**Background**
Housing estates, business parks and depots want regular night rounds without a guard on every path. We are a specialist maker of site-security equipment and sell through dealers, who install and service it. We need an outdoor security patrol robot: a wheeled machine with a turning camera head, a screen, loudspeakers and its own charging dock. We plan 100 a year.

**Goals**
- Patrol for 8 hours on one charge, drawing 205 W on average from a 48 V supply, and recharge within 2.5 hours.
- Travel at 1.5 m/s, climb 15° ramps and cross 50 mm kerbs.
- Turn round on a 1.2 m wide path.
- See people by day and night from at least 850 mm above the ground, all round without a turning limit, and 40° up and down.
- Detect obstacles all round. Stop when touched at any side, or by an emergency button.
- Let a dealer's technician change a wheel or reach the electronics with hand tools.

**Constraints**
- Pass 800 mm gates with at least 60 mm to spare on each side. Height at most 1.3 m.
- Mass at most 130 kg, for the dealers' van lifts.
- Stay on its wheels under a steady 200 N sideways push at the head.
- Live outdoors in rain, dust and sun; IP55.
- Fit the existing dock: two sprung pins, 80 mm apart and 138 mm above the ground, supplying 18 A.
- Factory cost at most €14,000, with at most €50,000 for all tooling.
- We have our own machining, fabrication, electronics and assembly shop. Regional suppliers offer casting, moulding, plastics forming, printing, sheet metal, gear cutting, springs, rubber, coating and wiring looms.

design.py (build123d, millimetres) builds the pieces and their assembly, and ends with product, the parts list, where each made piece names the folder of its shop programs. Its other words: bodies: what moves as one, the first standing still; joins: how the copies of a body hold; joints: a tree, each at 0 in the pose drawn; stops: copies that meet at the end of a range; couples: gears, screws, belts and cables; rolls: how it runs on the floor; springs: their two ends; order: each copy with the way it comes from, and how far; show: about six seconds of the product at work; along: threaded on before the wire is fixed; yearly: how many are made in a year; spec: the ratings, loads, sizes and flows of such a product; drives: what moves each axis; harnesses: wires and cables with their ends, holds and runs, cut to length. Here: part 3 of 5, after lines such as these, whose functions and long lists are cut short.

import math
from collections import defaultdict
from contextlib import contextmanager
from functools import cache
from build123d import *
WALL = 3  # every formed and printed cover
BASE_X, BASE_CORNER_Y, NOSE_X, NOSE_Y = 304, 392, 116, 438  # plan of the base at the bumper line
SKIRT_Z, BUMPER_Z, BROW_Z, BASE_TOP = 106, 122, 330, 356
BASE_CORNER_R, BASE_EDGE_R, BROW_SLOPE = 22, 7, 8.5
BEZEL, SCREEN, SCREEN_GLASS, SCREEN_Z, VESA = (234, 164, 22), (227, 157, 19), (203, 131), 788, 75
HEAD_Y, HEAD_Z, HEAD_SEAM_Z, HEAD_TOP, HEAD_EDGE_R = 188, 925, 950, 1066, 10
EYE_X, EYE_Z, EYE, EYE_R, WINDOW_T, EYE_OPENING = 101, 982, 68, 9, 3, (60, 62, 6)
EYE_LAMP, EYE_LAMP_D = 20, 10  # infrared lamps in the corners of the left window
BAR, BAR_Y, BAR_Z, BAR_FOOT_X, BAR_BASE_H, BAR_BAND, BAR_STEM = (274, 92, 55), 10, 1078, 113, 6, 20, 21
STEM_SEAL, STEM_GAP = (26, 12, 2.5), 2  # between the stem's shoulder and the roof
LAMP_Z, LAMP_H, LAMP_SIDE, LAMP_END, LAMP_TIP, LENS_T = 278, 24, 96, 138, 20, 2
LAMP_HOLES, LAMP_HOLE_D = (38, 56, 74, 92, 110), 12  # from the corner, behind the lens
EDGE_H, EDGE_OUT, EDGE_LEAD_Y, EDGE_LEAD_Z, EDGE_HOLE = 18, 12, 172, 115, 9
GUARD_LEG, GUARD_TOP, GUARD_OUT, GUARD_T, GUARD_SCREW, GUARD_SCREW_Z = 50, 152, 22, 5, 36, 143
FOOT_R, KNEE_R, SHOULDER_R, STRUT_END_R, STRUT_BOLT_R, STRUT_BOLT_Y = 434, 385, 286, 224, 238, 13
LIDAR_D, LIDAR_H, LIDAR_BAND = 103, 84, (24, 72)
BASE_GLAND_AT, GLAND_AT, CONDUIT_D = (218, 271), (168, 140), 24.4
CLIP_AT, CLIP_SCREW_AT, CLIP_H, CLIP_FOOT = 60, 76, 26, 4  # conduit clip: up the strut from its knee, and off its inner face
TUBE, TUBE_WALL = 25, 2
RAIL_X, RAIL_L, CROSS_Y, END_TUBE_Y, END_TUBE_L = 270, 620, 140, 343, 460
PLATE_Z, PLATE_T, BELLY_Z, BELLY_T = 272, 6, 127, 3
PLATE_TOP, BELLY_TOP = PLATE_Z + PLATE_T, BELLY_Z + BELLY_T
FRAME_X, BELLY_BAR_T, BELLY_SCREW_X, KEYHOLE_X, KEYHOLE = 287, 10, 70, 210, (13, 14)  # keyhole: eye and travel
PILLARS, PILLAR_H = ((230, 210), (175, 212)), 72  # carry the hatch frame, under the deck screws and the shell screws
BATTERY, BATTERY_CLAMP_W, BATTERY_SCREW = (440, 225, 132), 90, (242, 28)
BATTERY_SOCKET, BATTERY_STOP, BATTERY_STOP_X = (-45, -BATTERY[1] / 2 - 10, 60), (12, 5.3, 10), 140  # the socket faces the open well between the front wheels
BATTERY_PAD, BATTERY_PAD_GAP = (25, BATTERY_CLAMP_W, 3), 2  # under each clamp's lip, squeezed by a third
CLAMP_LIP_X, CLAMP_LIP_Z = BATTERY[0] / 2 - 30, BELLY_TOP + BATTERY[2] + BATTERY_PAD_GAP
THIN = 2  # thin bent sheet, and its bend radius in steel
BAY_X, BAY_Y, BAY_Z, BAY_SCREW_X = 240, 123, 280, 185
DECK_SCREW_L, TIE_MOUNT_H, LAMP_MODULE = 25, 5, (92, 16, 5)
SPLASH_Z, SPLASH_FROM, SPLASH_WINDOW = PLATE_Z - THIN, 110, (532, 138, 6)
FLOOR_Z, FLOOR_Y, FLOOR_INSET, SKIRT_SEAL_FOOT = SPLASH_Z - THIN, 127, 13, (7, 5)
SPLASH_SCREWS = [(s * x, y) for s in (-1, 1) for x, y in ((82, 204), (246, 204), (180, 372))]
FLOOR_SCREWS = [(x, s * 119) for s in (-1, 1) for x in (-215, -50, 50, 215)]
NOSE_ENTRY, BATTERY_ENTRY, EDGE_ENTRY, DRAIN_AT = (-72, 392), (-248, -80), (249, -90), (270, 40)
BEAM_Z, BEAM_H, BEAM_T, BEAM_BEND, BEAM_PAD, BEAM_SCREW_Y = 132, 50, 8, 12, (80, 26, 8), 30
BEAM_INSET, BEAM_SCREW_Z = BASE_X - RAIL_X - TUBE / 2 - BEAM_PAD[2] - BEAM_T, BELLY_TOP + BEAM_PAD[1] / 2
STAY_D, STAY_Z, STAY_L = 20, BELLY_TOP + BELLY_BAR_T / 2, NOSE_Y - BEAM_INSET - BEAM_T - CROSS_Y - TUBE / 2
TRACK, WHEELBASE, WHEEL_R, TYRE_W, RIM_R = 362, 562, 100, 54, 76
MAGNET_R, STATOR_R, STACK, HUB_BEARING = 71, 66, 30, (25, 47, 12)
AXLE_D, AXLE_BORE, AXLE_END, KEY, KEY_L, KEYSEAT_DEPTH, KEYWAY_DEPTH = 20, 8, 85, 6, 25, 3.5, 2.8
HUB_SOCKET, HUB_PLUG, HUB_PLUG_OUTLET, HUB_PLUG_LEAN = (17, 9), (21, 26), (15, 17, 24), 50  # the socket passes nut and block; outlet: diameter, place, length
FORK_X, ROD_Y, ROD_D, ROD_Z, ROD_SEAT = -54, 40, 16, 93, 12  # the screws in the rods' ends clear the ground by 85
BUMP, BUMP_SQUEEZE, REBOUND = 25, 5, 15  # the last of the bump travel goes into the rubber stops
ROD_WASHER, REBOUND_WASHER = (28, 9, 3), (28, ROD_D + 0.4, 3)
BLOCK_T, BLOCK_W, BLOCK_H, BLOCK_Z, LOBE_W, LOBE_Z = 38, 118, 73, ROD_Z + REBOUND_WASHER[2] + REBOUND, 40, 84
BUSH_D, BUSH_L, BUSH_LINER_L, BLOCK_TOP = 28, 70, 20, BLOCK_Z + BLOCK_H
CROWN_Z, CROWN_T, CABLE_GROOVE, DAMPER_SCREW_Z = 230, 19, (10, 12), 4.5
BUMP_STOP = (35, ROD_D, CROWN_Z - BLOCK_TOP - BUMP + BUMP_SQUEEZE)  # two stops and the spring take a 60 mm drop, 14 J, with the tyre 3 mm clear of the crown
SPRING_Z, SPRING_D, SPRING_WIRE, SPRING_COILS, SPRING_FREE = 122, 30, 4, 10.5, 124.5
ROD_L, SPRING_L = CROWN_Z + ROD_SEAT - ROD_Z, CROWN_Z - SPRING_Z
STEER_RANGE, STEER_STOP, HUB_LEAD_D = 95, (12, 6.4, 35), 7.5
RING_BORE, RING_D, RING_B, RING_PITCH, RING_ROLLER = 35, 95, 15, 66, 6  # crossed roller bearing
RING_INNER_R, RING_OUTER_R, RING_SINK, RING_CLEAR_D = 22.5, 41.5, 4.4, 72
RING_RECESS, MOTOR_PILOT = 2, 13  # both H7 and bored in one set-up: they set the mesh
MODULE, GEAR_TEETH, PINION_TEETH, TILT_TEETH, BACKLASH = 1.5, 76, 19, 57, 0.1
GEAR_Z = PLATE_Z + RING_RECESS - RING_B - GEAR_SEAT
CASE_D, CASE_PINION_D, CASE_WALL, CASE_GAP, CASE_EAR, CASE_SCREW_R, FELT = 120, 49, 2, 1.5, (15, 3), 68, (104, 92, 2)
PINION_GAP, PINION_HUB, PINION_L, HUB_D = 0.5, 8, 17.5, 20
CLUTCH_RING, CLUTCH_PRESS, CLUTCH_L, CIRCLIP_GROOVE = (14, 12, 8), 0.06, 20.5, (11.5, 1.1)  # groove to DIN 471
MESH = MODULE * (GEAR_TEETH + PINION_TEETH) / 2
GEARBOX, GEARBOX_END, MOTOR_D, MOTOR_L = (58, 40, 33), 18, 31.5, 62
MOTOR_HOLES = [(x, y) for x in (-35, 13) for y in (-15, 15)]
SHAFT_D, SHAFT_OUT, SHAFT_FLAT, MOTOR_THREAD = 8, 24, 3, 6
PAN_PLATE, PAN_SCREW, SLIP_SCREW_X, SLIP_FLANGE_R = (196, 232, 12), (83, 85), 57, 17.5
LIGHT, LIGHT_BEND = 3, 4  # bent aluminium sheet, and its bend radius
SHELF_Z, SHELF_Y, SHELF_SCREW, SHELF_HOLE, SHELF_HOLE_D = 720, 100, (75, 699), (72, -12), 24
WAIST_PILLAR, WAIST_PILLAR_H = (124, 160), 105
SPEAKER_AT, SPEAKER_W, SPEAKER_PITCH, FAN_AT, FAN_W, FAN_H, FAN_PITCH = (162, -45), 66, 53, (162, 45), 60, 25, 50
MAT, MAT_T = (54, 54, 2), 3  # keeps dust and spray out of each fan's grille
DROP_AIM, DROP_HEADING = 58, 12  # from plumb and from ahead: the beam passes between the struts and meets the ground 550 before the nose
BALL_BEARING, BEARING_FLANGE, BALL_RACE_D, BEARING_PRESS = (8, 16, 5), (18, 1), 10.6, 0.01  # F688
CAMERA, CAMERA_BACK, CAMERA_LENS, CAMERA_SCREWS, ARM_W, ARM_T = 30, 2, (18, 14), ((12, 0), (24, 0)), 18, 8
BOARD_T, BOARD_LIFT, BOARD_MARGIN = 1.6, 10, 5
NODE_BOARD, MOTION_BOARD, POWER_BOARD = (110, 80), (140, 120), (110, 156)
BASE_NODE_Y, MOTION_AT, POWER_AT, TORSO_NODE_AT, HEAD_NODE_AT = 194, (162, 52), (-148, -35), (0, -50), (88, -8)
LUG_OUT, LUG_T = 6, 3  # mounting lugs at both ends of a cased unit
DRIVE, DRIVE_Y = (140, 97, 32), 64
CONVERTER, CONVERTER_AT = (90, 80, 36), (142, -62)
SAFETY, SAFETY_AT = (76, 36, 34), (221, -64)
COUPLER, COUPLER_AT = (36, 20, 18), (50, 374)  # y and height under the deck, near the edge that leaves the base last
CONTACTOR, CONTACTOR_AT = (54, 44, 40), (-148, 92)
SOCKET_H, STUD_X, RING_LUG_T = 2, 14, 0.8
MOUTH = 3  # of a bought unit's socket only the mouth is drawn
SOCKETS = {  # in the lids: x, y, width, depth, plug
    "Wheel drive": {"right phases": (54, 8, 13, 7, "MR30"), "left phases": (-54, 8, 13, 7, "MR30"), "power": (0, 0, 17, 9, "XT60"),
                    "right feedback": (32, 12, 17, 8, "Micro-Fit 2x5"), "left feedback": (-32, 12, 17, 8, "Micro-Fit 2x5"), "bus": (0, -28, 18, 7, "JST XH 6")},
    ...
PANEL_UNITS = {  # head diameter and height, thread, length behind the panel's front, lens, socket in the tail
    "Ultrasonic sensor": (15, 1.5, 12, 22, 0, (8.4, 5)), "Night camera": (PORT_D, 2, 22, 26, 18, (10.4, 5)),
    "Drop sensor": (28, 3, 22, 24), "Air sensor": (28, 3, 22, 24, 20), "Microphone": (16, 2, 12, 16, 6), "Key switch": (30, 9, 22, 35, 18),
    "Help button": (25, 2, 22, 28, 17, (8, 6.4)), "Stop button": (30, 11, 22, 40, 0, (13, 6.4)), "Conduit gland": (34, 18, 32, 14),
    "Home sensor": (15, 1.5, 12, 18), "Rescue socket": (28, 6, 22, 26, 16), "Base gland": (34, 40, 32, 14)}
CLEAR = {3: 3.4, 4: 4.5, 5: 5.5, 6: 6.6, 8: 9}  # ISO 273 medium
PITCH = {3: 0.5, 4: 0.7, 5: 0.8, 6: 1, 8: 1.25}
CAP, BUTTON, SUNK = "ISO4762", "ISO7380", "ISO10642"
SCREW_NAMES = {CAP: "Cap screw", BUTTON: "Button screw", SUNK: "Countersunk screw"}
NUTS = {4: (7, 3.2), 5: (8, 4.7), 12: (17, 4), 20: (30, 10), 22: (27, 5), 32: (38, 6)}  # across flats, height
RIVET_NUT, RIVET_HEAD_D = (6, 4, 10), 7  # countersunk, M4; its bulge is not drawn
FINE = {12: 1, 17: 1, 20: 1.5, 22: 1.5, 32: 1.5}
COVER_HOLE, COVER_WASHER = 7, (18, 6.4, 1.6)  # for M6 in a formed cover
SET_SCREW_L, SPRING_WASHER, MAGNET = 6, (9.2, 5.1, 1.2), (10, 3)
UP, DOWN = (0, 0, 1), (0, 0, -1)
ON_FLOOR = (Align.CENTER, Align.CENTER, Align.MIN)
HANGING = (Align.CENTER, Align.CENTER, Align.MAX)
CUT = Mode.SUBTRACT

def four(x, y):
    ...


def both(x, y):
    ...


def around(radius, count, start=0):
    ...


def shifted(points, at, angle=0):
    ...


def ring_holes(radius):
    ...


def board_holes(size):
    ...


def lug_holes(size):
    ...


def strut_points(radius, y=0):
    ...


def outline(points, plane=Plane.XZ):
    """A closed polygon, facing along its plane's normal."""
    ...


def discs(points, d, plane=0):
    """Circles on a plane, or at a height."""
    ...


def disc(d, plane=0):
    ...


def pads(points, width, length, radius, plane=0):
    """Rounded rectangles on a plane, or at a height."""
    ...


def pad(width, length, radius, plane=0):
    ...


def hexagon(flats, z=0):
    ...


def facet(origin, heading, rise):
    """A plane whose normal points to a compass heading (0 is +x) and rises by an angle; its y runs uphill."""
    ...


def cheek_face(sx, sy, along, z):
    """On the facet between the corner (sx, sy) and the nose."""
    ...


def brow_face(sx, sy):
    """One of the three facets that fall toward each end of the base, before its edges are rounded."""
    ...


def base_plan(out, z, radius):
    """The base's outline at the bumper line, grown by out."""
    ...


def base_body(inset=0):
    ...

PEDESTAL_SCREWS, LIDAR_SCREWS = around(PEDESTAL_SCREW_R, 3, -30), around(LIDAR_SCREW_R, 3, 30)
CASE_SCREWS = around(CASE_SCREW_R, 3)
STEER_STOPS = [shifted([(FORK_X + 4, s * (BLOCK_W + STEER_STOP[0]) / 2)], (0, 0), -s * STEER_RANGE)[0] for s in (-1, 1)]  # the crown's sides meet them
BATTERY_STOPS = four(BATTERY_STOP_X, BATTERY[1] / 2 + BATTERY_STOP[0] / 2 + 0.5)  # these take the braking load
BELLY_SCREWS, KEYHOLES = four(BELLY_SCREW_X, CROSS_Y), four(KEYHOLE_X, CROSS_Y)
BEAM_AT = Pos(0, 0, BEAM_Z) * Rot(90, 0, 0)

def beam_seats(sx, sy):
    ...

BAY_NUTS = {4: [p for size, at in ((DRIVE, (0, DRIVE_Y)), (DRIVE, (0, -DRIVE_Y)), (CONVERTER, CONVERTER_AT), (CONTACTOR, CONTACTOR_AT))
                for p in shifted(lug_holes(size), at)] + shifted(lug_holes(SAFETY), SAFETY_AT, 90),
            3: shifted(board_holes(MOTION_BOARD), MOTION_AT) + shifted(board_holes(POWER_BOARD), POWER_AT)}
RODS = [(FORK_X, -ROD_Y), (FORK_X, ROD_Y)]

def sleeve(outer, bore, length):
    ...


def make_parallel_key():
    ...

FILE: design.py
def make_inner_ring():
    p, h, c = RING_PITCH / 2, RING_ROLLER / math.sqrt(2), RING_B / 2
    with BuildPart() as ring:  # the row of rollers is one ridge on this ring
        revolve(outline([(RING_BORE / 2, 0), (p - 0.25, 0), (p - 0.25, c - h), (p + 0.2, c - h), (p + 0.2 + h, c), (p + 0.2, c + h), (p - 0.25, c + h),
                (p - 0.25, RING_B), (RING_BORE / 2, RING_B)]))
        extrude(discs(ring_holes(RING_INNER_R), 4), RING_B, mode=CUT)
    return ring.part


def make_deck_screw():
    """Panel screw with a flat slotted head; the seal under the head is not drawn"""
    with BuildPart() as screw:
        extrude(disc(32), 5)
        chamfer(screw.edges().group_by(Axis.Z)[-1], 2)
        extrude(disc(6), -DECK_SCREW_L)
        extrude(pad(18, 2.5, 1, 5), -2.5, mode=CUT)
    return screw.part


def make_tie_mount():
    with BuildPart() as mount:
        extrude(pad(19, 19, 2), 2)
        Box(10, 8, TIE_MOUNT_H, align=ON_FLOOR)
        with Locations((0, 0, 2)):
            Box(10, 5, 1.8, align=ON_FLOOR, mode=CUT)
    return mount.part


def make_shelf_bush():
    with BuildPart() as bush:
        extrude(disc(SHELF_HOLE_D + 3), 2)
        extrude(disc(SHELF_HOLE_D - 0.2), -LIGHT - 2)
        Hole(SHELF_HOLE_D / 2 - 1.5)
        fillet(bush.edges().filter_by(GeomType.CIRCLE).group_by(SortBy.RADIUS)[0], 1)
    return bush.part


def make_lead_grommet():
    with BuildPart() as grommet:
        Box(12, *CABLE_GROOVE)
        extrude(disc(HUB_LEAD_D, Plane.YZ), 6, both=True, mode=CUT)
    return grommet.part


# ---------------------------------------------------------------- Hub motor: z points out of the robot

def make_tyre():
    with BuildPart() as tyre:
        with BuildSketch(Plane.XZ) as section:
            with Locations((RIM_R, 0)):
                Rectangle(WHEEL_R - RIM_R, TYRE_W, align=(Align.MIN, Align.CENTER))
            fillet(section.vertices().group_by(Axis.X)[-1], 19)
            with Locations((WHEEL_R, -5.5), (WHEEL_R, 5.5)):  # tread grooves
                Rectangle(5, 3, mode=CUT)
        revolve()
    return tyre.part


def make_hub_rotor():
    w, seat, lip = TYRE_W / 2, HUB_BEARING[1] / 2, HUB_BEARING[0] / 2 + 0.2
    with BuildPart() as rotor:
        revolve(outline([(0, w + 6), (30, w + 6), (RIM_R - 12, w), (RIM_R, w), (RIM_R, -w), (RIM_R - 12, -w), (30, -w - 5), (lip, -w - 5), (lip, -w - 2),
                (seat, -w - 2),
                         (seat, 10 - w), (seat + 6, 10 - w), (seat + 10, 3 - w), (MAGNET_R, 4 - w), (MAGNET_R, w - 4), (seat + 10, w - 3),
                          (seat + 6, w - 10), (seat, w - 10),
                         (seat, w + 2), (lip + 4, w + 2), (lip + 4, w + 3), (0, w + 3)]))
        extrude(discs(around(RIM_R - 6, 6), 7, w), 2)  # heads of the cover's screws
    return rotor.part


def make_hub_magnets():
    with BuildPart() as magnets:
        Cylinder(MAGNET_R, STACK)
        Hole(STATOR_R + 0.7)
        with PolarLocations(STATOR_R, 30):
            Box(7, 1.5, STACK, mode=CUT)
    return magnets.part


def make_hub_stator():
    shoulder = FORK_X + BLOCK_T / 2
    with BuildPart() as stator:
        Cylinder(STATOR_R, STACK)
        with PolarLocations(STATOR_R, 27):
            Box(36, 5, STACK, mode=CUT)
        for s in (-1, 1):
            extrude(disc(76, s * 3), s * STACK, mode=CUT)
        extrude(disc(HUB_BEARING[0], shoulder), TYRE_W / 2 + 2 - shoulder)
        extrude(disc(AXLE_D - 0.02), -AXLE_END)
        extrude(disc(HUB_SOCKET[0], -AXLE_END), -HUB_SOCKET[1])  # M17 socket; its insert is not drawn
        extrude(disc(AXLE_BORE), -AXLE_END - HUB_SOCKET[1], mode=CUT)  # the leads' way to it; 2.5 of wall stay under the key
        add(make_parallel_key(), mode=CUT)
    return stator.part


def make_hub_plug():
    """Angled and overmoulded; its ring screws onto the axle's socket, and the lead leaves along x."""
    (ring_d, length), (outlet_d, outlet_z, outlet_l) = HUB_PLUG, HUB_PLUG_OUTLET
    with BuildPart() as plug:
        extrude(disc(ring_d - 2), length)
        fillet(plug.edges().group_by(Axis.Z)[-1], 1)
        extrude(disc(ring_d), HUB_SOCKET[1])
        extrude(discs([(0, outlet_z)], outlet_d, Plane.YZ), outlet_l)
        extrude(disc(HUB_SOCKET[0]), HUB_SOCKET[1], mode=CUT)
    return plug.part


def make_hub_winding():
    with BuildPart() as winding:
        with Locations((0, 0, STACK / 2 + 2.5), (0, 0, -STACK / 2 - 2.5)):
            Cylinder(STATOR_R - 3, 5)
        Hole(STATOR_R - 17)
        with PolarLocations(STATOR_R - 10, 27):
            Box(12, 4.4, STACK)
    return winding.part


# ---------------------------------------------------------------- Other bought units

def make_gear_motor():
    length, width, height = GEARBOX
    with BuildPart() as motor:
        extrude(pads([(GEARBOX_END - length / 2, 0)], length, width, 3), -height)
        extrude(discs([(0, -height / 2)], MOTOR_D, Plane.YZ.offset(GEARBOX_END - length)), -MOTOR_L)
        fillet(motor.faces().sort_by(Axis.X)[0].edges(), 1.5)
        extrude(disc(MOTOR_PILOT - 0.02), 4)
        chamfer(motor.edges().group_by(Axis.Z)[-1], 0.5)
        extrude(disc(SHAFT_D + 0.06, 4), -1 - height, mode=CUT)
        extrude(discs(MOTOR_HOLES, 4), -MOTOR_THREAD, mode=CUT)
    return motor.part


def make_gear_motor_shaft():
    with BuildPart() as shaft:
        extrude(disc(SHAFT_D - 0.02, SHAFT_OUT), 3 - GEARBOX[2] - SHAFT_OUT)
        chamfer(shaft.edges().filter_by(GeomType.CIRCLE), 0.4)
        with Locations((SHAFT_FLAT + 1, 0, SHAFT_OUT)):
            Box(2, SHAFT_D, SHAFT_OUT - 5, align=HANGING, mode=CUT)
    return shaft.part


def make_slip_ring():
    with BuildPart() as ring:
        extrude(disc(44), -2.5)
        extrude(disc(22, -8), 36)
        extrude(disc(10.06, 28), -24, mode=CUT)
        extrude(disc(14.1, 4), 20.1, mode=CUT)
        extrude(discs(around(SLIP_FLANGE_R, 3), CLEAR[3]), -2.5, mode=CUT)
    return ring.part


def make_slip_ring_rotor():
    with BuildPart() as rotor:
        extrude(disc(14, 4.05), 20)
        extrude(disc(10, 4.05), 30)
    return rotor.part


def make_damper():  # stands inside the spring
    with BuildPart() as damper:
        extrude(disc(18), 58)
        extrude(hexagon(14, 58), 6)
        extrude(disc(6), -9)
        extrude(disc(6.06, 64), -60, mode=CUT)
    return damper.part


def make_damper_rod():
    with BuildPart() as rod:
        extrude(disc(SPRING_D - 2 * SPRING_WIRE - 1), -10)  # centres the spring
        extrude(disc(6), -72)
        extrude(disc(4), -8, mode=CUT)
    return rod.part


def make_battery():
    with BuildPart() as battery:
        extrude(pad(*BATTERY[:2], 8), BATTERY[2])
        fillet(battery.edges().group_by(Axis.Z)[-1], 4)
        extrude(pads(both(120, 0), 30, 110, 10, BATTERY[2]), -20, mode=CUT)  # grips
        x, y, z = BATTERY_SOCKET
        extrude(discs([(x, z)], 26, Plane.XZ.offset(-y)), y + BATTERY[1] / 2)
        extrude(discs([(x, z)], 20, Plane.XZ.offset(-y)), -MOUTH, mode=CUT)  # M23
    return battery.part


def cased_unit(size, name=None, fins=0):
    """A case with a lug at each end, its sockets in its lid, and cooling grooves in its long sides"""
    width, depth, height = size
    with BuildPart() as unit:
        extrude(pad(width, depth, 4), height)
        extrude(pad(width + 4 * LUG_OUT, depth, 4), LUG_T)
        extrude(discs(lug_holes(size), CLEAR[4]), LUG_T, mode=CUT)
        for x, y, w, d, _ in SOCKETS.get(name, {}).values():
            extrude(pads([(x, y)], w + 3, d + 3, 1, height), SOCKET_H)
            extrude(pads([(x, y)], w, d, 0.5, height + SOCKET_H), -MOUTH, mode=CUT)
        if fins:
            with Locations((0, 0, 2 * LUG_T)), GridLocations((width - 16) / fins, depth, fins, 2):
                Box(4, 8, height, align=ON_FLOOR, mode=CUT)
    return unit.part


def make_contactor():
    with BuildPart() as contactor:
        add(cased_unit(CONTACTOR))
        extrude(discs(both(STUD_X, 0), 10, CONTACTOR[2]), SOCKET_H)
        extrude(discs(both(STUD_X, 0), 5, CONTACTOR[2]), 10)
    return contactor.part


def panel_unit(face_d, face_h, barrel, length, lens=0, mouth=None):
    """A head on a threaded barrel that passes through a panel."""
    with BuildPart() as unit:
        extrude(disc(face_d), face_h)
        chamfer(unit.edges().group_by(Axis.Z)[-1], min(face_h / 2, 2))
        extrude(disc(barrel), -length)
        if lens:
            extrude(disc(lens, face_h), -1, mode=CUT)
        if mouth:
            extrude(pad(*mouth, 0.3, -length), 6, mode=CUT)
    return unit.part


def make_stop_button():
    with BuildPart() as button:
        add(panel_unit(*PANEL_UNITS["Stop button"]))
        extrude(disc(18), 20)
        extrude(disc(40, 20), 15)
        fillet(button.edges().group_by(Axis.Z)[-1], 9)
    return button.part

def make_drop_sensor():  # an eyeball head
    with BuildPart() as sensor:
        add(panel_unit(*PANEL_UNITS["Drop sensor"]))
        extrude(disc(24), 14)
        fillet(sensor.edges().group_by(Axis.Z)[-1], 10)
        extrude(disc(9, facet((0, 0, 3), 90, 90 - DROP_AIM).offset(10)), 5, mode=CUT)
    return sensor.part


def make_conduit_gland(name="Conduit gland"):
    """Its cap squeezes a cone seal onto the conduit; that and the O-ring under its collar are not drawn"""
    with BuildPart() as gland:
        add(panel_unit(*PANEL_UNITS[name]))
        extrude(hexagon(38), 5)
        Hole(CONDUIT_D / 2)
    return gland.part


def make_conduit_clip():
    """A hinged ring with its latch, on a foot."""
    reach = CLIP_SCREW_AT - CLIP_AT
    with BuildPart() as clip:
        with BuildSketch(Plane.YZ):
            Rectangle(14, CLIP_H, align=(Align.CENTER, Align.MIN))
            with Locations((0, CLIP_H)):
                Circle(CONDUIT_D / 2 + 3)
                Rectangle(8, CONDUIT_D / 2 + 9, align=(Align.CENTER, Align.MIN))
                Circle(CONDUIT_D / 2, mode=CUT)
        extrude(amount=6, both=True)
        extrude(pads([(reach / 2, 0)], reach + 14, 16, 3), CLIP_FOOT)
        extrude(discs([(reach, 0)], CLEAR[4]), CLIP_FOOT, mode=CUT)
    return clip.part


def make_speaker():
    with BuildPart() as speaker:
        extrude(pad(SPEAKER_W, SPEAKER_W, 6), 2)
        revolve(outline([(0, 2), (30, 2), (17, 18), (22, 18), (22, 31), (0, 31)]))
        revolve(outline([(0, 0), (28, 0), (9, 12), (0, 9)]), mode=CUT)
        extrude(discs(four(SPEAKER_PITCH / 2, SPEAKER_PITCH / 2), CLEAR[3]), 2, mode=CUT)
    return speaker.part


def make_fan():
    with BuildPart() as fan:
        extrude(pad(FAN_W, FAN_W, 4), FAN_H)
        Hole(28.5)
        extrude(disc(30), FAN_H - 2)
        with PolarLocations(21.5, 4, 45):  # struts
            Box(16, 3, 3, align=ON_FLOOR)
        with Locations((0, 0, 14)), PolarLocations(20, 7):  # blades
            Box(14, 16, 1.2, rotation=(55, 0, 0))
        extrude(discs(four(FAN_PITCH / 2, FAN_PITCH / 2), CLEAR[4]), FAN_H, mode=CUT)
    return fan.part


def make_antenna():  # under the tray cover
    with BuildPart() as antenna:
        extrude(pad(46, 38, 8), 14)
        fillet(antenna.edges().group_by(Axis.Z)[-1], 4)
    return antenna.part


def make_lidar():
    with BuildPart() as lidar:
        extrude(disc(LIDAR_D), LIDAR_BAND[0])
        extrude(discs(LIDAR_SCREWS, 4), 8, mode=CUT)
        extrude(pad(15, 14, 0.5), MOUTH, mode=CUT)  # RJ45
    return lidar.part


def make_lidar_dome():
    low, high = LIDAR_BAND
    with BuildPart() as dome:
        extrude(disc(LIDAR_D - 3, low), high - low)
        extrude(disc(LIDAR_D, high), LIDAR_H - high)
        fillet(dome.edges().group_by(Axis.Z)[-1], 5)
    return dome.part


def make_screen():
    with BuildPart() as screen:
        extrude(pad(*SCREEN[:2], 4), SCREEN[2])
        extrude(pad(*SCREEN_GLASS, 1, SCREEN[2]), -2, mode=CUT)
        extrude(discs(four(VESA / 2, VESA / 2), 4), 8, mode=CUT)
        extrude(pad(13, 8, 0.5), 8, mode=CUT)  # USB-C
    return screen.part


def make_screen_glass():
    with BuildPart() as glass:
        extrude(pad(*SCREEN_GLASS, 1, SCREEN[2]), -2)
    return glass.part


def tilt_camera(side):
    """A block camera whose lens lies on the tilt axis, with two M3 threads toward its arm"""
    front, (lens_d, lens_l) = Plane.XZ.offset(-CAMERA_BACK), CAMERA_LENS
    with BuildPart() as camera:
        extrude(pad(CAMERA, CAMERA, 3, front), -CAMERA)
        extrude(disc(lens_d, front), lens_l)
        extrude(disc(lens_d - 6, front.offset(lens_l)), -1, mode=CUT)
        extrude(discs(CAMERA_SCREWS, 3, Plane.YZ.offset(-side * CAMERA / 2)), side * 6, mode=CUT)
    return camera.part


def make_front_camera():
    return tilt_camera(-1)


def make_thermal_camera():
    return tilt_camera(1)


def make_infrared_lamp():
    """Two potted emitters on one strip, behind the pane."""
    barrels = [(0, -EYE_LAMP), (0, EYE_LAMP)]
    with BuildPart() as lamp:
        extrude(pad(EYE_LAMP_D + 3, 2 * EYE_LAMP + EYE_LAMP_D + 3, 5), -4)
        extrude(discs(barrels, EYE_LAMP_D), WINDOW_T + 1)
        chamfer(lamp.edges().group_by(Axis.Z)[-1], 0.8)
    return lamp.part


def make_coupler():
    length, width, height = COUPLER
    with BuildPart() as coupler:
        extrude(pad(length, width, 1), height)
        for s in (-1, 1):
            extrude(pads([(0, height / 2)], 15, 14, 0.5, Plane.YZ.offset(s * length / 2)), -s * MOUTH, mode=CUT)  # RJ45
    return coupler.part


def make_fan_filter():  # under the tray; its slotted cover snaps off by hand
    with BuildPart() as cassette:
        extrude(pad(FAN_W, FAN_W, 4), 5)
        with GridLocations(1, 8, 1, 6):
            Box(FAN_W - 10, 5.5, 5, align=ON_FLOOR, mode=CUT)
        extrude(pad(*MAT), MAT_T, mode=CUT)
    return cassette.part


def make_filter_mat():
    with BuildPart() as mat:
        extrude(pad(*MAT), MAT_T)
    return mat.part


def make_light_bar():
    width, depth, height = BAR
    with BuildPart() as bar:
        extrude(pad(width, depth, 24), BAR_BASE_H)
        extrude(disc(STEM_SEAL[0]), HEAD_TOP + STEM_GAP - BAR_Z)
        extrude(disc(12), -BAR_STEM)
        extrude(pad(8, 6.4, 0.3, -BAR_STEM), 6, mode=CUT)  # JST XH
        extrude(discs(both(BAR_FOOT_X, 0), 5), BAR_BASE_H, mode=CUT)
    return bar.part


def bar_dome():
    width, depth, height = BAR
    with BuildPart() as dome:
        extrude(pad(width, depth, 24, BAR_BASE_H), height - BAR_BASE_H, taper=11)
        fillet(dome.edges().group_by(Axis.Z)[-1], 10)
    return dome.part


def make_bar_lens():
    with BuildPart() as lens:
        add(bar_dome())
        split(bisect_by=Plane.YZ.offset(BAR_BAND / 2))
    return lens.part


def make_bar_band():
    with BuildPart() as band:
        add(bar_dome())
        Box(BAR_BAND, 2 * BAR[1], 4 * BAR[2], mode=Mode.INTERSECT)
    return band.part


def make_lamp_module():
    with BuildPart() as module:
        extrude(pad(*LAMP_MODULE[:2], 3), -LAMP_MODULE[2])
    return module.part


@cache
def edge_band():
    """The section of the safety edges, all round the skirt."""
    rows = ((5, EDGE_H), (EDGE_OUT - 2, EDGE_H - 2), (EDGE_OUT, EDGE_H - 6), (EDGE_OUT, 8), (EDGE_OUT - 2, 4), (4, 2), (4, 0))
    with BuildPart() as band:
        loft([base_plan(out, BUMPER_Z - drop, BASE_CORNER_R + out) for out, drop in rows], ruled=True)
        add(base_body(), mode=CUT)
    return band.part


def make_end_edge():
    """Runs round both corners, under the guards."""
    with BuildPart() as edge:
        add(edge_band())
        split(bisect_by=Plane.XZ.offset(BASE_CORNER_Y - GUARD_LEG))
    return edge.part


def make_side_edge():
    with BuildPart() as edge:
        add(edge_band())
        with Locations((-BASE_X, 0, BUMPER_Z)):
            Box(4 * EDGE_OUT, 2 * (BASE_CORNER_Y - GUARD_LEG) - 1, 4 * EDGE_H, mode=Mode.INTERSECT)
    return edge.part


def make_insert():
    with BuildPart() as insert:
        extrude(disc(5), -8)
        Hole(2)
    return insert.part


def make_tilt_bearing_inner():
    return sleeve(BALL_RACE_D, BALL_BEARING[0], BALL_BEARING[2])


def make_tilt_bearing_outer():
    with BuildPart() as ring:
        extrude(disc(BALL_BEARING[1]), BALL_BEARING[2])
        extrude(disc(BEARING_FLANGE[0]), BEARING_FLANGE[1])
        Hole(BALL_RACE_D / 2 + 0.05)
    return ring.part


# ---------------------------------------------------------------- The pieces

PIECES = {}
WHITE, BLUE, FRAME_PAINT = "#f1f1ee paint", "#1ba0d8 paint", "dark grey paint"
MILD, SHEET_ALLOY, BAR_ALLOY = "mild steel S235", "aluminium 5052-H32", "aluminium 6061-T6"


def made(material, finish, *names):
    for name in names:
        PIECES[name] = {"folder": name.lower().replace(" ", "_"), "material": material, "finish": finish}


def bought(name, sold_as, material, finish, grams, threads=()):
    PIECES[name] = {"bought": sold_as, "material": material, "finish": finish, "grams": grams, **({"threads": threads} if threads else {})}


def thread(d, z0, z1, points=((0, 0),), male=False):
    return [{"male": male, "d": d, "pitch": {**PITCH, **FINE}[d], "from": [x, y, z0], "to": [x, y, z1]} for x, y in points]


made("ABS", WHITE, "Base shell", "Deck", "Tray cover", "Pyramid", "Head hood")
made("ABS", "white plastic", "Pyramid ledge")
made("PA12", WHITE, "Head floor", "Head face", "Neck", "Bar foot")
made("PA12", "black plastic", "Contact block", "Hood bracket", "Gear case")
made("PA12", "#8b8c90 paint", "Screen bezel")
made("ASA", "#1ba0d8 plastic", "Strut cover")
made("acrylic", "white plastic", "Strut inlay")
made("acrylic", "#a9a9bd plastic", "Right lens", "Left lens")
made("PC", "black plastic", "Window")
made("PET", "#dcdaea plastic", "Notice")
made("foam", "black rubber", "Waist gasket", "Lidar seal", "Screen seal")
made("foam", "white plastic", "Neck gasket", "Post seal")
made("felt", "grey plastic", "Felt ring")
made("rubber EPDM", "black rubber", "Door gasket", "Stem seal", "Right guard", "Left guard")
made(SHEET_ALLOY, WHITE, "Service door")
made("rubber NR", "black rubber", "Bump stop", "Rebound washer")
made(MILD, WHITE, "Strut")
made(MILD, FRAME_PAINT, "Side rail", "Cross tube", "Belly bar", "End tube", "Frame post", "Axle plate", "Bumper pad", "Belly plate")
made(MILD, "zinc steel", "Battery clamp", "Electronics tray")
made(BAR_ALLOY, WHITE, "Foot post", "Lidar pedestal", "Tray plate")
made(BAR_ALLOY, BLUE, "Foot cap")
made(BAR_ALLOY, "aluminium", "Crown", "Axle block", "Pan plate", "Pan hub", "Head plate", "Tilt stand", "Camera arm", "Door frame", "Bumper stay")
made(SHEET_ALLOY, "aluminium", "Splash guard", "Bay floor", "Hatch frame", "Deck frame", "Bumper beam", "Torso side", "Shelf", "Slip ring bridge")
made("aluminium 7075-T6", "aluminium", "Cup gear", "Tilt gear")
made("steel C45", "nickel", "Pinion", "Slip pinion", "Clutch hub")
made("hardened shaft steel", "chrome", "Guide rod")
made("stainless steel 303", "stainless steel", "Tilt shaft")
made("spring steel", "red paint", "Suspension spring")
made("copper", "nickel", "Charge contact")
made("FR4", "green plastic", "Node board", "Motion board", "Power board")

HUB_MOTOR = "8 inch hub servo motor 48 V 250 W, 12.5 N m, 1024-line encoder, holding brake, M17 socket in the axle"
bought("Hub stator", HUB_MOTOR, "steel", "steel", 1830, thread(AXLE_D, FORK_X - BLOCK_T / 2 + 3, -AXLE_END, male=True)
       + thread(HUB_SOCKET[0], -AXLE_END, -AXLE_END - HUB_SOCKET[1], male=True))
bought("Hub winding", HUB_MOTOR, "copper", "copper", 480)
bought("Hub rotor", HUB_MOTOR, "aluminium", "dark grey paint", 820)
bought("Hub magnets", HUB_MOTOR, "steel", "nickel", 370)
bought("Hub bearing", HUB_MOTOR, "bearing steel", "ground steel", 79)
bought("Tyre", HUB_MOTOR, "rubber", "black rubber", 700)
bought("Hub plug", "sealed angled plug M17, 3 power and 12 signal contacts", "PA6", "black plastic", 28, thread(HUB_SOCKET[0], 0, HUB_SOCKET[1]))
GEAR_MOTOR = "self-locking worm gear motor 24 V 20 W, 60 rpm, 1 N m, holds 7 N m, 58 x 40, shaft 8 x 24, multi-turn absolute encoder"
bought("Gear motor", GEAR_MOTOR, "zinc alloy", "zinc alloy", 410, thread(4, 0, -MOTOR_THREAD, MOTOR_HOLES))
bought("Gear motor shaft", GEAR_MOTOR, "steel", "steel", 21)
RING = "sealed bolted crossed roller bearing 35 x 95 x 15, static 22.3 kN"
bought("Slewing outer ring", RING, "bearing steel", "ground steel", 371)
bought("Slewing inner ring", RING, "bearing steel", "ground steel", 249, thread(4, RING_B, 0, ring_holes(RING_INNER_R)))
bought("Linear bush", "plain linear bush 16 x 28 x 70, anodised shell, two bronze-backed PTFE liners 16 x 18 x 20, scraper seals", "aluminium", "aluminium", 86)
DAMPER = "sealed hydraulic damper 18 mm, 50 mm stroke"
bought("Damper", DAMPER, "steel", "blackened steel", 95, thread(6, 0, -9, male=True))
bought("Damper rod", DAMPER, "steel", "chrome", 38, thread(4, 0, -8))
TILT_BEARING = "flanged ball bearing F688-2RS 8 x 16 x 5"
bought("Tilt bearing inner", TILT_BEARING, "bearing steel", "ground steel", 1.3)
bought("Tilt bearing outer", TILT_BEARING, "bearing steel", "ground steel", 3.2)
bought("Tolerance ring", "tolerance ring 12 x 14 x 8, slips at 3 N m", "spring steel", "stainless steel", 1)
bought("Circlip", "shaft circlip DIN 471 12 x 1", "spring steel", "blackened steel", 0.6)
PIECES["Circlip"]["flexible"] = True
SLIP_RING = "capsule slip ring 22 mm, 4 x 5 A, CAN and 100BASE-T"
bought("Slip ring", SLIP_RING, "PA6", "black plastic", 30)
bought("Slip ring rotor", SLIP_RING, "PA6", "brass", 6)
bought("Battery", "sealed LiFePO4 battery 48 V 40 Ah (15 cells) with protection, 40 A fuse, thermistor, a BMS on CAN and an M23 socket", "steel", "#24446e paint", 19500)
bought("Wheel drive", "dual servo drive 48 V, 2 x 10 A, 2 x 30 A peak, CAN, safe torque off, quick stop, brake outputs with a release input", "aluminium",
       "black paint", 520)
bought("Converter", "sealed DC-DC converter 48 V to 24 V, 480 W", "aluminium", "aluminium", 520)
bought("Safety relay", "safety relay 24 V 2 W for a two-channel stop button and four 8k2 edges, one output at once and one after 0.5 s", "PA6",
       "yellow plastic", 120)
bought("Contactor", "DC contactor 50 A, 24 V coil", "PA6", "black plastic", 150,
        thread(5, CONTACTOR[2] + SOCKET_H, CONTACTOR[2] + 10, both(STUD_X, 0), male=True))
bought("Computer", "fanless computer 24 V 60 W with recorder, PoE, CAN and audio amplifier", "aluminium", "dark grey paint", 1900)
bought("Router", "5G and Wi-Fi router with satellite receiver, PoE 8 W", "aluminium", "black paint", 320)
bought("Video server", "4-channel video server with Ethernet switch, 24 V 6 W", "aluminium", "black paint", 260)
LIDAR = "16-line lidar, 360 degrees, PoE 10 W"
bought("Lidar", LIDAR, "aluminium", "#6f7073 paint", 380, thread(4, 0, 8, LIDAR_SCREWS))
bought("Lidar dome", LIDAR, "PC", "black plastic", 490)
MONITOR = "sealed 10.1 inch monitor, USB-C 8 W, VESA 75"
bought("Screen", MONITOR, "aluminium", "black plastic", 560, thread(4, 0, 8, four(VESA / 2, VESA / 2)))
bought("Screen glass", MONITOR, "glass", "#414a6b plastic", 130)
for name, sold_as, side in (("Front camera", "1080p day and night camera, 12 V 2 W", -1), ("Thermal camera", "thermal network camera, 12 V 3 W", 1)):
    bought(name, sold_as, "aluminium", "black paint", 65,
           [{"male": False, "d": 3, "pitch": PITCH[3], "from": [-side * CAMERA / 2, *p], "to": [side * (6 - CAMERA / 2), *p]} for p in CAMERA_SCREWS])
bought("Infrared lamp", "potted twin infrared LED module 12 V 1.5 W", "PC", "#5a5560 plastic", 4)
bought("Thermal window", "coated germanium window 68 x 68 x 3, 8 to 14 um", "germanium", "black plastic", 73)
bought("Skirt seal", "self-adhesive EPDM lip seal 17 x 14, 2750 long", "rubber EPDM", "black rubber", 280)
bought("Deck gasket", "self-adhesive hollow D-seal 12 x 11 of EPDM sponge, 1930 long, 0.05 N a mm at a quarter's squeeze", "foam", "black rubber", 60)
bought("Tray seal", "self-adhesive hollow D-seal 6 x 6 of EPDM sponge, 1860 long", "foam", "black rubber", 20)
bought("Floor seal", "self-adhesive EPDM foam tape 8 x 2, 1050 long", "foam", "black rubber", 3)
bought("Face seal", "self-adhesive EPDM foam tape 8 x 2, 900 long", "foam", "black rubber", 2.6)
bought("Battery pad", "self-adhesive firm EPDM foam tape 25 x 3, 90 long, 0.1 MPa at a third's squeeze", "foam", "black rubber", 1.2)
bought("Battery stop", "spacer 12 x 5.3 x 10", "aluminium", "aluminium", 2.5)
bought("Steering stop", "spacer 12 x 6.4 x 35", "stainless steel", "stainless steel", 22)
bought("Guard sleeve", "spacer 6 x 4.2 x 10", "stainless steel", "stainless steel", 1.1)
bought("Cover washer", "large washer ISO 7093 6.4 x 18 x 1.6", "stainless steel", "stainless steel", 2.8)
bought("Rod washer", "large washer DIN 440 9 x 28 x 3", "stainless steel", "stainless steel", 13)
bought("Spring washer", "spring washer DIN 127 M5", "spring steel", "zinc steel", 0.4)
bought("Hole plug", "blanking plug for a 9 mm hole", "PA6", "black plastic", 0.6)
bought("Power grommet", "split sealing grommet for a 20 mm hole, two 5 mm leads", "rubber EPDM", "black rubber", 3)
bought("Edge grommet", "split sealing grommet for a 20 mm hole, 5 mm bore", "rubber EPDM", "black rubber", 3.5)
bought("Breather", "push-in membrane vent for a 20 mm hole", "rubber EPDM", "black rubber", 4)
bought("Drain valve", "push-in duckbill drain for a 20 mm hole", "rubber EPDM", "black rubber", 4)
bought("Conduit clip", "hinged clip for 25 mm conduit", "PA6", "black plastic", 7)
bought("Coupler", "RJ45 coupler, self-adhesive", "ABS", "black plastic", 12)
bought("Shelf bush", "open cable bush for a 24 mm hole", "PA6", "black plastic", 1.1)
bought("Rivet nut", "countersunk knurled rivet nut M4 for a 6 mm hole", "steel", "zinc steel", 1.3, thread(4, 0, 6))
LIGHT_BAR = "red and blue LED light bar 24 V 12 W"
bought("Light bar", LIGHT_BAR, "aluminium", WHITE, 330, thread(5, 0, BAR_BASE_H, both(BAR_FOOT_X, 0)) + thread(12, HEAD_TOP - BAR_Z, -BAR_STEM, male=True))
bought("Red bar lens", LIGHT_BAR, "PC", "#b0101e plastic", 130)
bought("Blue bar lens", LIGHT_BAR, "PC", "#1747c4 plastic", 130)
bought("Bar band", LIGHT_BAR, "PC", "#1c1f2e plastic", 25)
bought("Lamp module", "potted LED module 24 V 2 W", "PC", "white plastic", 14)
bought("End edge", "pressure-sensitive safety edge 18 x 12, 720 long with two formed corners, 8k2", "rubber EPDM", "black rubber", 150)
bought("Side edge", "pressure-sensitive safety edge 18 x 12, 683 long, 8k2", "rubber EPDM", "black rubber", 140)
bought("Speaker", "weatherproof loudspeaker 66 x 66, 8 ohm 10 W", "steel", "black plastic", 150)
bought("Fan", "axial fan 60 x 25, 24 V 2 W", "PBT", "black plastic", 64)
bought("Fan filter", "self-adhesive filter cassette 60 x 60", "ABS", "white plastic", 6)
bought("Filter mat", "air-permeable filter fleece G4, 54 x 54 x 3", "felt", "grey plastic", 1)
bought("Antenna", "satellite and 5G puck antenna, self-adhesive", "ABS", "black plastic", 45)
for name, sold_as, finish, grams in (
        ("Ultrasonic sensor", "sealed ultrasonic sensor M12, 5 V", "black plastic", 8),
         ("Night camera", "flush 1080p night camera M22, 12 V 2 W", "black plastic", 40),
        ("Drop sensor", "infrared distance sensor M22 with eyeball head, 2 m, 5 V", "black plastic", 20),
         ("Air sensor", "temperature, humidity and smoke sensor M22, 5 V", "grey plastic", 20),
        ("Microphone", "sealed microphone M12", "black plastic", 6), ("Key switch", "sealed key switch 22 mm, off, run and push, 2 poles, 10 A DC", "chrome", 55),
        ("Help button", "sealed push button 22 mm, 1 NO", "stainless steel", 35), ("Stop button", "latching emergency stop 22 mm, 2 NC", "red plastic", 56),
        ("Conduit gland", "sealed conduit gland M32 for 25 mm conduit, IP66, with its cone seal and O-ring", "black plastic", 20),
        ("Base gland", "sealed conduit gland M32 for 25 mm conduit, IP66, with cone seal, O-ring and long strain-relief cap", "black plastic", 30),
        ("Home sensor", "Hall switch M12, 5 V", "black plastic", 6), ("Rescue socket", "sealed panel socket M22 with cap, 2 poles, 15 A DC", "black plastic", 22)):
    bought(name, sold_as, "PA6", finish, grams, thread(PANEL_UNITS[name][2], 0, -14, male=True))
for d in (12, 22, 32):
    bought(f"Panel nut M{d}", f"panel nut M{d} x {FINE[d]}", "PA6", "black plastic", d / 8, thread(d, 0, NUTS[d][1]))
for name, d, height, stud, grams in (("Board standoff", 3, BOARD_LIFT, 6, 2.2), ("Shell pillar", 6, PILLAR_H, 6, 48),
        ("Waist pillar", 6, WAIST_PILLAR_H, 6, 68)):
    bought(name, f"male-female hexagon standoff M{d} x {height} + {stud}", "stainless steel", "stainless steel", grams,
            thread(d, 0, -stud, male=True) + thread(d, height, height - 2 * d))
bought("Deck screw", "sealing panel screw M6 x 25, flat head 32", "stainless steel", "black paint", 32, thread(6, -12, -DECK_SCREW_L, male=True))
bought("Parallel key", "parallel key DIN 6885 A 6 x 6 x 25", "steel", "steel", 6.7)
bought("Contact washer", "large washer 5.3 x 20 x 1.5", "brass", "brass", 3.7)
bought("Tie mount", "self-adhesive cable tie mount 19 x 19", "PA6", "white plastic", 1)
bought("Lead grommet", "split cable grommet 10 x 12", "rubber EPDM", "black rubber", 1.2)
PIECES.update({name: {"bought": sold_as} for name, sold_as in (
    ("Set screw", "ISO4026 M4x6"), ("Lock nut", "ISO10511 M4"), ("Nut M5", "ISO4032 M5"), ("Axle nut", "ISO4035 M20x1.5"), ("Guard washer", "ISO7089 M4"),
    ("Tapping screw", "TAPPING 2.9x16"), ("Insert", "INSERT M4x8"), ("Tilt stop", "ISO2338 4x20"), ("Home magnet", "MAGNET 10x3"))})


# ---------------------------------------------------------------- Where each copy goes, in the order of assembly

PLACES, BODIES = defaultdict(list), defaultdict(list, frame=[])
JOINS, JOINTS, COUPLES, DRIVES, STOPS, SPRINGS, WHEELS, ORDER = [], [], [], [], [], [], [], []
BENCHES, STEP_OF = [ORDER], {}
HERE, FLIP, HALF_TURN = Location(), Rot(180, 0, 0), Rot(0, 0, 180)
CORNERS = {"front right": (1, -1), "front left": (-1, -1), "rear right": (1, 1), "rear left": (-1, 1)}  # as seen from the front


def point(place, x=0, y=0, z=0):
    return [round(v, 4) for v in (place * Pos(x, y, z)).position]


def way(place, x=0, y=0, z=1):
    return [round(v, 6) for v in (place * Pos(x, y, z)).position - place.position]


def at(points, z=0, frame=HERE, turn=HERE):
    return [frame * Pos(x, y, z) * turn for x, y in points]


def copy(piece, place, body="frame"):
    PLACES[piece].append(place)
    BODIES[body].append(f"{piece}-{len(PLACES[piece])}")
    return BODIES[body][-1]


def step(copies, source, travel=None):
    """Without a travel, the source is a path of straight moves."""
    BENCHES[-1].append({"put": copies, **({"from": list(source), "travel": travel} if travel else {"path": source})})
    STEP_OF.update(dict.fromkeys(copies, (BENCHES[-1], BENCHES[-1][-1])))
    return copies


def fit(piece, places, travel, source=None, body="frame", join=None):
    """Puts copies in one step; they come along their own z unless a source is given. join: (other copy, kind)."""
    places = places if isinstance(places, list) else [places]
    copies = step([copy(piece, place, body) for place in places], source or way(places[0]), travel)
    JOINS.extend([c, *join] for c in copies if join)
    return copies if len(copies) > 1 else copies[0]


def screws(standard, d, length, places, body="frame"):
    """Screws come with a dry locking patch; those through outer covers are set with sealant. Neither is drawn"""
    name = f"{SCREW_NAMES[standard]} M{d}x{length}"
    PIECES[name] = {"bought": f"{standard} M{d}x{length}", "finish": "black zinc flake"}
    return fit(name, places, length + 2, body=body)


def cover_screws(points, z, length=12):
    """Large washers spread the screws' load on a formed cover."""
    fit("Cover washer", at(points, z), 10)
    screws(BUTTON, 6, length, at(points, z + COVER_WASHER[2]))


def clinch(d, sheet, places, body="frame"):
    """Self-clinching nuts, pressed in from the far side of a sheet that is too thin to tap."""
    PIECES[f"Clinch nut M{d}"] = {"bought": f"CLINCH M{d}"}
    fit(f"Clinch nut M{d}", places, 5, body=body, join=(sheet, "press"))


@contextmanager
def aside(name, source, travel=None):
    """What is fitted within is built on the bench first, then put in as one."""
    BENCHES.append([])
    yield
    steps = BENCHES.pop()
    BENCHES[-1].append({"group": name, "steps": steps})
    step(["@" + name], source, travel)


def hinge(name, on, moves, place, limit=None):
    JOINTS.append({"name": name, "type": "hinge", "on": on, "moves": moves, "at": point(place), "axis": way(place),
            **({"range": [-limit, limit]} if limit else {})})


def panel_mount(piece, place, panel=WALL, body="frame"):
    fit(piece, place, PANEL_UNITS[piece][3] + 2, body=body)
    fit(f"Panel nut M{PANEL_UNITS[piece][2]}", place * Pos(0, 0, -panel) * FLIP, PANEL_UNITS[piece][3], body=body)


def cased(piece, size, place, body="frame"):
    fit(piece, place, 60, body=body)
    screws(CAP, 4, 8, at(lug_holes(size), LUG_T, place), body)


def board(piece, size, place, body="frame"):
    fit("Board standoff", at(board_holes(size), 0, place), 10, body=body)
    fit(piece, place * Pos(0, 0, BOARD_LIFT), 40, body=body)
    screws(BUTTON, 3, 6, at(board_holes(size), BOARD_LIFT + BOARD_T, place), body)


def gear_motor(joint, on, place, phase, plate_t, clutch=False):
    """A worm gear motor with its pinion, turned by phase so that the teeth mesh."""
    spindle, turned = joint + " pinion", place * Rot(0, 0, phase)
    seat = turned * Pos(0, 0, plate_t + PINION_GAP)
    flat, tip = (HERE, SHAFT_FLAT) if clutch else (HALF_TURN, SHAFT_D / 2 - 0.01)  # the way the shaft's flat faces; where the set screw bears
    unit = step([copy("Gear motor", place, on), copy("Gear motor shaft", turned * flat, spindle)], way(place, z=-1), SHAFT_OUT + 2)
    screws(BUTTON, 4, plate_t + 4, at(MOTOR_HOLES, plate_t, place), on)
    if clutch:  # a hand that forces the head slips it at 12 N m, before the worm is harmed
        with aside("clutch", way(seat), PINION_L + 2):  # pressed together on an anvil, off the motor
            hub = fit("Clutch hub", seat, 10, body=spindle)
            ring = fit("Tolerance ring", seat * Pos(0, 0, PINION_HUB), CLUTCH_L, body=spindle, join=(hub, "press"))
            pinion = fit("Slip pinion", seat * Pos(0, 0, PINION_HUB), CLUTCH_L, body=spindle, join=(ring, "press"))
            fit("Circlip", seat * Pos(0, 0, PINION_L), 5, body=spindle)
    else:
        pinion = fit("Pinion", seat, PINION_L + 2, body=spindle)
    fit("Set screw", seat * Pos(tip + SET_SCREW_L, 0, PINION_HUB / 2) * Rot(0, 90, 0), 10, body=spindle)
    return unit, pinion


def geared(joint, on, moves, axis, motor, unit, pinion, gear, teeth, speed, limit=None):
    ratio = teeth / PINION_TEETH
    hinge(joint, on, moves, axis, limit)
    hinge(joint + " pinion", on, joint + " pinion", Pos(motor.position - axis.position) * axis)
    COUPLES.append({"follows": joint + " pinion", "drive": joint, "ratio": -ratio, "between": [pinion, gear]})
    # The worm gives 1 N m, and 2.2 N m at the bridge's limit of 1.9 A; the spur stage loses 5%. Locked, it holds a fork with 28 N m against a kerb's 25.
    DRIVES.append({"joint": joint, "by": unit, "rated": 0.95 * ratio, "peak": 2.1 * ratio, "speed": speed})


def slewing_bearing(place, moves):
    step([copy("Slewing outer ring", place), copy("Slewing inner ring", place, moves)], way(place), 20)
    screws(CAP, 4, 16, at(ring_holes(RING_OUTER_R), RING_B - RING_SINK, place))


def weld_frame():
    """MIG fillet welds, in a jig."""
    high = PLATE_TOP + TUBE / 2
    posts = fit("Frame post", at(four(RAIL_X, CROSS_Y), (BELLY_TOP + PLATE_TOP) / 2, turn=Rot(0, 90, 0)), 20, UP)
    lower = fit("Belly bar", at([(0, -CROSS_Y), (0, CROSS_Y)], BELLY_TOP + BELLY_BAR_T / 2), 20, DOWN)
    rails = fit("Side rail", at(both(RAIL_X, 0), high, turn=Rot(0, 0, 90)), 20)
    upper = fit("Cross tube", at([(0, -CROSS_Y), (0, CROSS_Y)], high), 30)
    plates = fit("Axle plate", [Pos(0, 0, PLATE_Z) * turn for turn in (HALF_TURN, HERE)], 160, DOWN)
    ends = fit("End tube", at([(0, -END_TUBE_Y), (0, END_TUBE_Y)], high), 30)
    for k, (post, (sx, sy)) in enumerate(zip(posts, CORNERS.values())):
        side, end = k % 2, k // 2
        JOINS.extend([*pair, "weld"] for pair in ((post, lower[end]), (post, rails[side]), (upper[end], rails[side]), (plates[end], rails[side])))
        fit("Bumper pad", facet((sx * (RAIL_X + TUBE / 2), sy * CROSS_Y, BEAM_SCREW_Z), 90 - 90 * sx, 0).location, 20, join=(post, "weld"))
    JOINS.extend([*pair, "weld"] for pair in zip(ends, plates))
    for tube, sy in zip(upper, (-1, 1)):
        fit("Rivet nut", at(both(BAY_SCREW_X, sy * CROSS_Y), PLATE_TOP + TUBE - RIVET_NUT[2]), 12, join=(tube, "crimp"))
    for x, y in strut_points(FOOT_R):
        fit("Hole plug", Pos(x, -y, PLATE_TOP), 10, join=(plates[y < 0], "glue"))
    fit("Foot post", at(strut_points(FOOT_R), PLATE_TOP), 30)
    screws(CAP, 8, 20, at(strut_points(FOOT_R), PLATE_Z, turn=FLIP))
    fit("Shell pillar", at([p for xy in PILLARS for p in four(*xy)], PLATE_TOP), 35)


def base_floor():
    """Its three sheets are bedded in sealant."""
    guards = []
    for k, (sy, turn) in enumerate(((-1, HALF_TURN), (1, HERE)), 1):
        with aside(f"splash guard {k}", [[0, 0, -12], [0, sy * 340, 0]]):
            guards.append(fit("Splash guard", turn * Pos(0, 0, SPLASH_Z), 10, join=(f"Axle plate-{k}", "glue")))
            clinch(4, guards[-1], at(FLOOR_SCREWS[4:], PLATE_Z, turn))
        screws(BUTTON, 4, 8, at(SPLASH_SCREWS, SPLASH_Z, turn, FLIP))
    floor = fit("Bay floor", Pos(0, 0, FLOOR_Z), None, [[0, 0, -20], [2 * BASE_X, 0, 0]])
    screws(BUTTON, 4, 8, at(FLOOR_SCREWS, FLOOR_Z, turn=FLIP))
    seal = fit("Skirt seal", HERE, 30, DOWN)
    JOINS.extend([seal, sheet, "glue"] for sheet in (*guards, floor))
    fit("Breather", HALF_TURN * Pos(*NOSE_ENTRY, SPLASH_Z) * FLIP, 10, join=(guards[0], "press"))
    fit("Drain valve", at(both(*DRAIN_AT), FLOOR_Z, turn=FLIP), 10, join=(floor, "press"))  # in the lowest sheet


def bumper_frame():
    for sy, turn in ((-1, HERE), (1, HALF_TURN)):
        stay = facet((0, sy * (CROSS_Y + TUBE / 2), STAY_Z), 90 * sy, 0).location
        fit("Bumper stay", stay, 30, DOWN)
        screws(CAP, 5, 35, stay * Pos(0, 0, -TUBE) * FLIP)
        fit("Bumper beam", turn * BEAM_AT, 170, DOWN)
        screws(SUNK, 5, 20, stay * Pos(0, 0, STAY_L + BEAM_T))
        for sx in (-1, 1):
            screws(SUNK, 6, 16, [seat.location for seat in beam_seats(sx, sy)])


def module_place(sx, sy):
    return Pos(sx * TRACK / 2, sy * WHEELBASE / 2) * Rot(0, 0, 90 - 90 * sx)


def steering_motor_place(sx, sy):
    return Pos(sx * (TRACK / 2 - MESH), sy * WHEELBASE / 2, PLATE_TOP) * Rot(0, 0, 90 * sy) * FLIP


def wheel_module(corner, sx, sy):
    fork, slider, wheel, steer, spring = (f"{corner} {word}" for word in ("fork", "slider", "wheel", "steering", "suspension"))
    base, motor, crown_top = module_place(sx, sy), steering_motor_place(sx, sy), CROWN_Z + CROWN_T
    axle, roof = base * Pos(0, 0, WHEEL_R) * Rot(0, 90, 0), base * Pos(0, 0, PLATE_Z)
    spring_foot, spring_head = base * Pos(FORK_X, 0, SPRING_Z), base * Pos(FORK_X, 0, CROWN_Z)
    slewing_bearing(roof * Pos(0, 0, RING_RECESS) * FLIP, fork)
    unit, pinion = gear_motor(steer, "frame", motor, -90 * sx * sy, PLATE_T)
    gear = fit("Cup gear", base * Pos(0, 0, GEAR_Z), 30, DOWN, fork)
    with aside(f"{corner} gear case", DOWN, 30):
        case = fit("Gear case", roof, 10)
        fit("Felt ring", base * Pos(0, 0, GEAR_Z - CASE_GAP), 25, join=(case, "glue"))
    screws(BUTTON, 4, 8, at(CASE_SCREWS, -CASE_EAR[1], roof, FLIP))
    posts = fit("Steering stop", at(STEER_STOPS, 0, roof, FLIP), 10)
    screws(CAP, 6, 40, at(STEER_STOPS, -STEER_STOP[2], roof, FLIP))
    with aside(fork, DOWN, 160):
        crown = fit("Crown", base * Pos(0, 0, CROWN_Z), 10, body=fork)
        fit("Guide rod", at(RODS, ROD_Z, base), ROD_SEAT + 2, DOWN, fork)
        screws(SUNK, 8, 20, at(RODS, crown_top, base), fork)
        stops = fit("Bump stop", at(RODS, CROWN_Z - BUMP_STOP[2], base), ROD_L, DOWN, fork, (crown, "glue"))
        coil = fit("Suspension spring", spring_foot, ROD_L, DOWN, fork)
        with aside(slider, DOWN, ROD_L):
            block = fit("Axle block", base * Pos(FORK_X, 0, BLOCK_Z), 10, body=slider)
            bushes = fit("Linear bush", at(RODS, BLOCK_Z, base), BUSH_L + 30, DOWN, slider, (block, "glue"))  # retaining compound, against a shoulder
            step([copy("Damper", spring_foot, slider), copy("Damper rod", spring_head, fork)], UP, BLOCK_H)
        screws(BUTTON, 4, 10, spring_head * Pos(0, 0, DAMPER_SCREW_Z), fork)
        buffers = fit("Rebound washer", at(RODS, ROD_Z, base), 15, DOWN, fork)
        washers = fit("Rod washer", at(RODS, ROD_Z, base, FLIP), 15, body=fork)
        JOINS.extend([*pair, "glue"] for pair in zip(buffers, washers))
        screws(BUTTON, 8, 16, at(RODS, ROD_Z - ROD_WASHER[2], base, FLIP), fork)
        fit("Lead grommet", at(GROMMETS, crown_top - CABLE_GROOVE[1] / 2, base), 15, body=fork, join=(crown, "glue"))
    screws(CAP, 4, 35, at(ring_holes(RING_INNER_R), CROWN_Z + RING_SINK, base, FLIP), fork)
    with aside(wheel, way(axle), 200):
        fixed = [copy(piece, axle, slider) for piece in ("Hub stator", "Hub winding")]
        turning = [copy(piece, axle, wheel) for piece in ("Hub rotor", "Tyre", "Hub magnets")]
        turning += [copy("Hub bearing", axle * turn * Pos(0, 0, TYRE_W / 2 + 2 - HUB_BEARING[2]), wheel) for turn in (HERE, FLIP)]
        step(fixed + turning, UP, 10)
        fit("Parallel key", axle, 100, way(axle, 0, 1, 0), slider)
    fit("Axle nut", axle * Pos(0, 0, FORK_X - BLOCK_T / 2) * Rot(180, 0, 30), 24, body=slider)
    fit("Hub plug", axle * Pos(0, 0, -AXLE_END) * FLIP * Rot(0, 0, 180 + sx * sy * HUB_PLUG_LEAN), 12, body=slider)
    geared(steer, "frame", fork, base * Pos(0, 0, PLATE_Z - RING_B / 2), motor, unit, pinion, gear, GEAR_TEETH, 72, STEER_RANGE)
    JOINTS.append({"name": spring, "type": "slide", "on": fork, "moves": slider, "at": point(base, FORK_X, 0, WHEEL_R), "axis": UP, "range": [-REBOUND, BUMP]})
    STOPS.extend({"joint": joint, "at": end, "between": pair} for joint, end, *pair in (
        (spring, BUMP - BUMP_SQUEEZE, block, stops[0]), (spring, -REBOUND, bushes[0], buffers[0]), (steer, STEER_RANGE, crown, posts[0]), (steer, -STEER_RANGE, crown, posts[1])))
    SPRINGS.append({"copy": coil, "from": [fork, point(spring_head)], "to": [slider, point(spring_foot)]})
    hinge(wheel, slider, wheel, Pos(axle.position) * Rot(0, 90, 0))
    DRIVES.append({"joint": wheel, "by": [fixed[0], turning[0]], "rated": 12.5, "peak": 30, "speed": 1146, "brake": True})  # 250 W at 2 m/s
    WHEELS.append([wheel, turning[1]])

def battery():
    """Goes in from below on a lifting trolley, with the robot jacked up under its posts. Its plug goes on last, from below, between the front wheels."""
    screws(BUTTON, 6, 16, at(KEYHOLES, BELLY_Z, turn=FLIP))
    with aside("battery", [[KEYHOLE[1], 0, 0], [0, 0, -180]]):
        plate = fit("Belly plate", Pos(0, 0, BELLY_Z), 10)
        clinch(5, plate, at(four(*BATTERY_SCREW) + BATTERY_STOPS, BELLY_Z, turn=FLIP))
        fit("Battery stop", at(BATTERY_STOPS, BELLY_TOP), 10)
        screws(BUTTON, 5, 16, at(BATTERY_STOPS, BELLY_TOP + BATTERY_STOP[2]))
        fit("Battery", Pos(0, 0, BELLY_TOP), 20)
        for side, turn in (("right", HERE), ("left", HALF_TURN)):
            with aside(f"{side} battery clamp", UP, 150):
                clamp = fit("Battery clamp", turn, 10)
                fit("Battery pad", turn * Pos(CLAMP_LIP_X + BATTERY_PAD[0] / 2, 0, CLAMP_LIP_Z), 150, DOWN, join=(clamp, "glue"))
        screws(BUTTON, 5, 8, at(four(*BATTERY_SCREW), BELLY_TOP + THIN))
    screws(BUTTON, 6, 12, at(BELLY_SCREWS, BELLY_Z, turn=FLIP))


def base_electrics():
    with aside("electronics", UP, 80):
        tray = fit("Electronics tray", Rot(0, 0, 90), 10)
        for d, points in BAY_NUTS.items():
            clinch(d, tray, at(points, BAY_Z - THIN, turn=FLIP))
        for turn in (HALF_TURN, HERE):
            cased("Wheel drive", DRIVE, turn * Pos(0, DRIVE_Y, BAY_Z))
        cased("Converter", CONVERTER, Pos(*CONVERTER_AT, BAY_Z))
        cased("Safety relay", SAFETY, Pos(*SAFETY_AT, BAY_Z) * Rot(0, 0, 90))
        cased("Contactor", CONTACTOR, Pos(*CONTACTOR_AT, BAY_Z))
        board("Power board", POWER_BOARD, Pos(*POWER_AT, BAY_Z))
        fit("Nut M5", at(shifted(both(STUD_X, 0), CONTACTOR_AT), BAY_Z + CONTACTOR[2] + SOCKET_H + RING_LUG_T), 12)
        board("Motion board", MOTION_BOARD, Pos(*MOTION_AT, BAY_Z))
    screws(BUTTON, 4, 12, at(four(BAY_SCREW_X, CROSS_Y), PLATE_TOP + TUBE + THIN))
    for turn in (HALF_TURN, HERE):
        board("Node board", NODE_BOARD, turn * Pos(0, BASE_NODE_Y, PLATE_TOP))
    fit("Edge grommet", Pos(*EDGE_ENTRY, FLOOR_Z) * FLIP, 10, join=("Bay floor-1", "press"))
    fit("Power grommet", Pos(*NOSE_ENTRY, SPLASH_Z) * FLIP, 10, join=("Splash guard-2", "press"))
    fit("Power grommet", Pos(*BATTERY_ENTRY, FLOOR_Z) * FLIP, 10, join=("Bay floor-1", "press"))


def lamp_place(sx, sy):
    return cheek_face(sx, sy, LAMP_HOLES[2], LAMP_Z).offset(-WALL).location


def under_brow(sx, sy, x, y):
    """On the inside of one of the shell's falling facets."""
    return brow_face(sx, sy).offset(BASE_EDGE_R - WALL).shift_origin(Axis((x, y, 0), UP)).location * FLIP
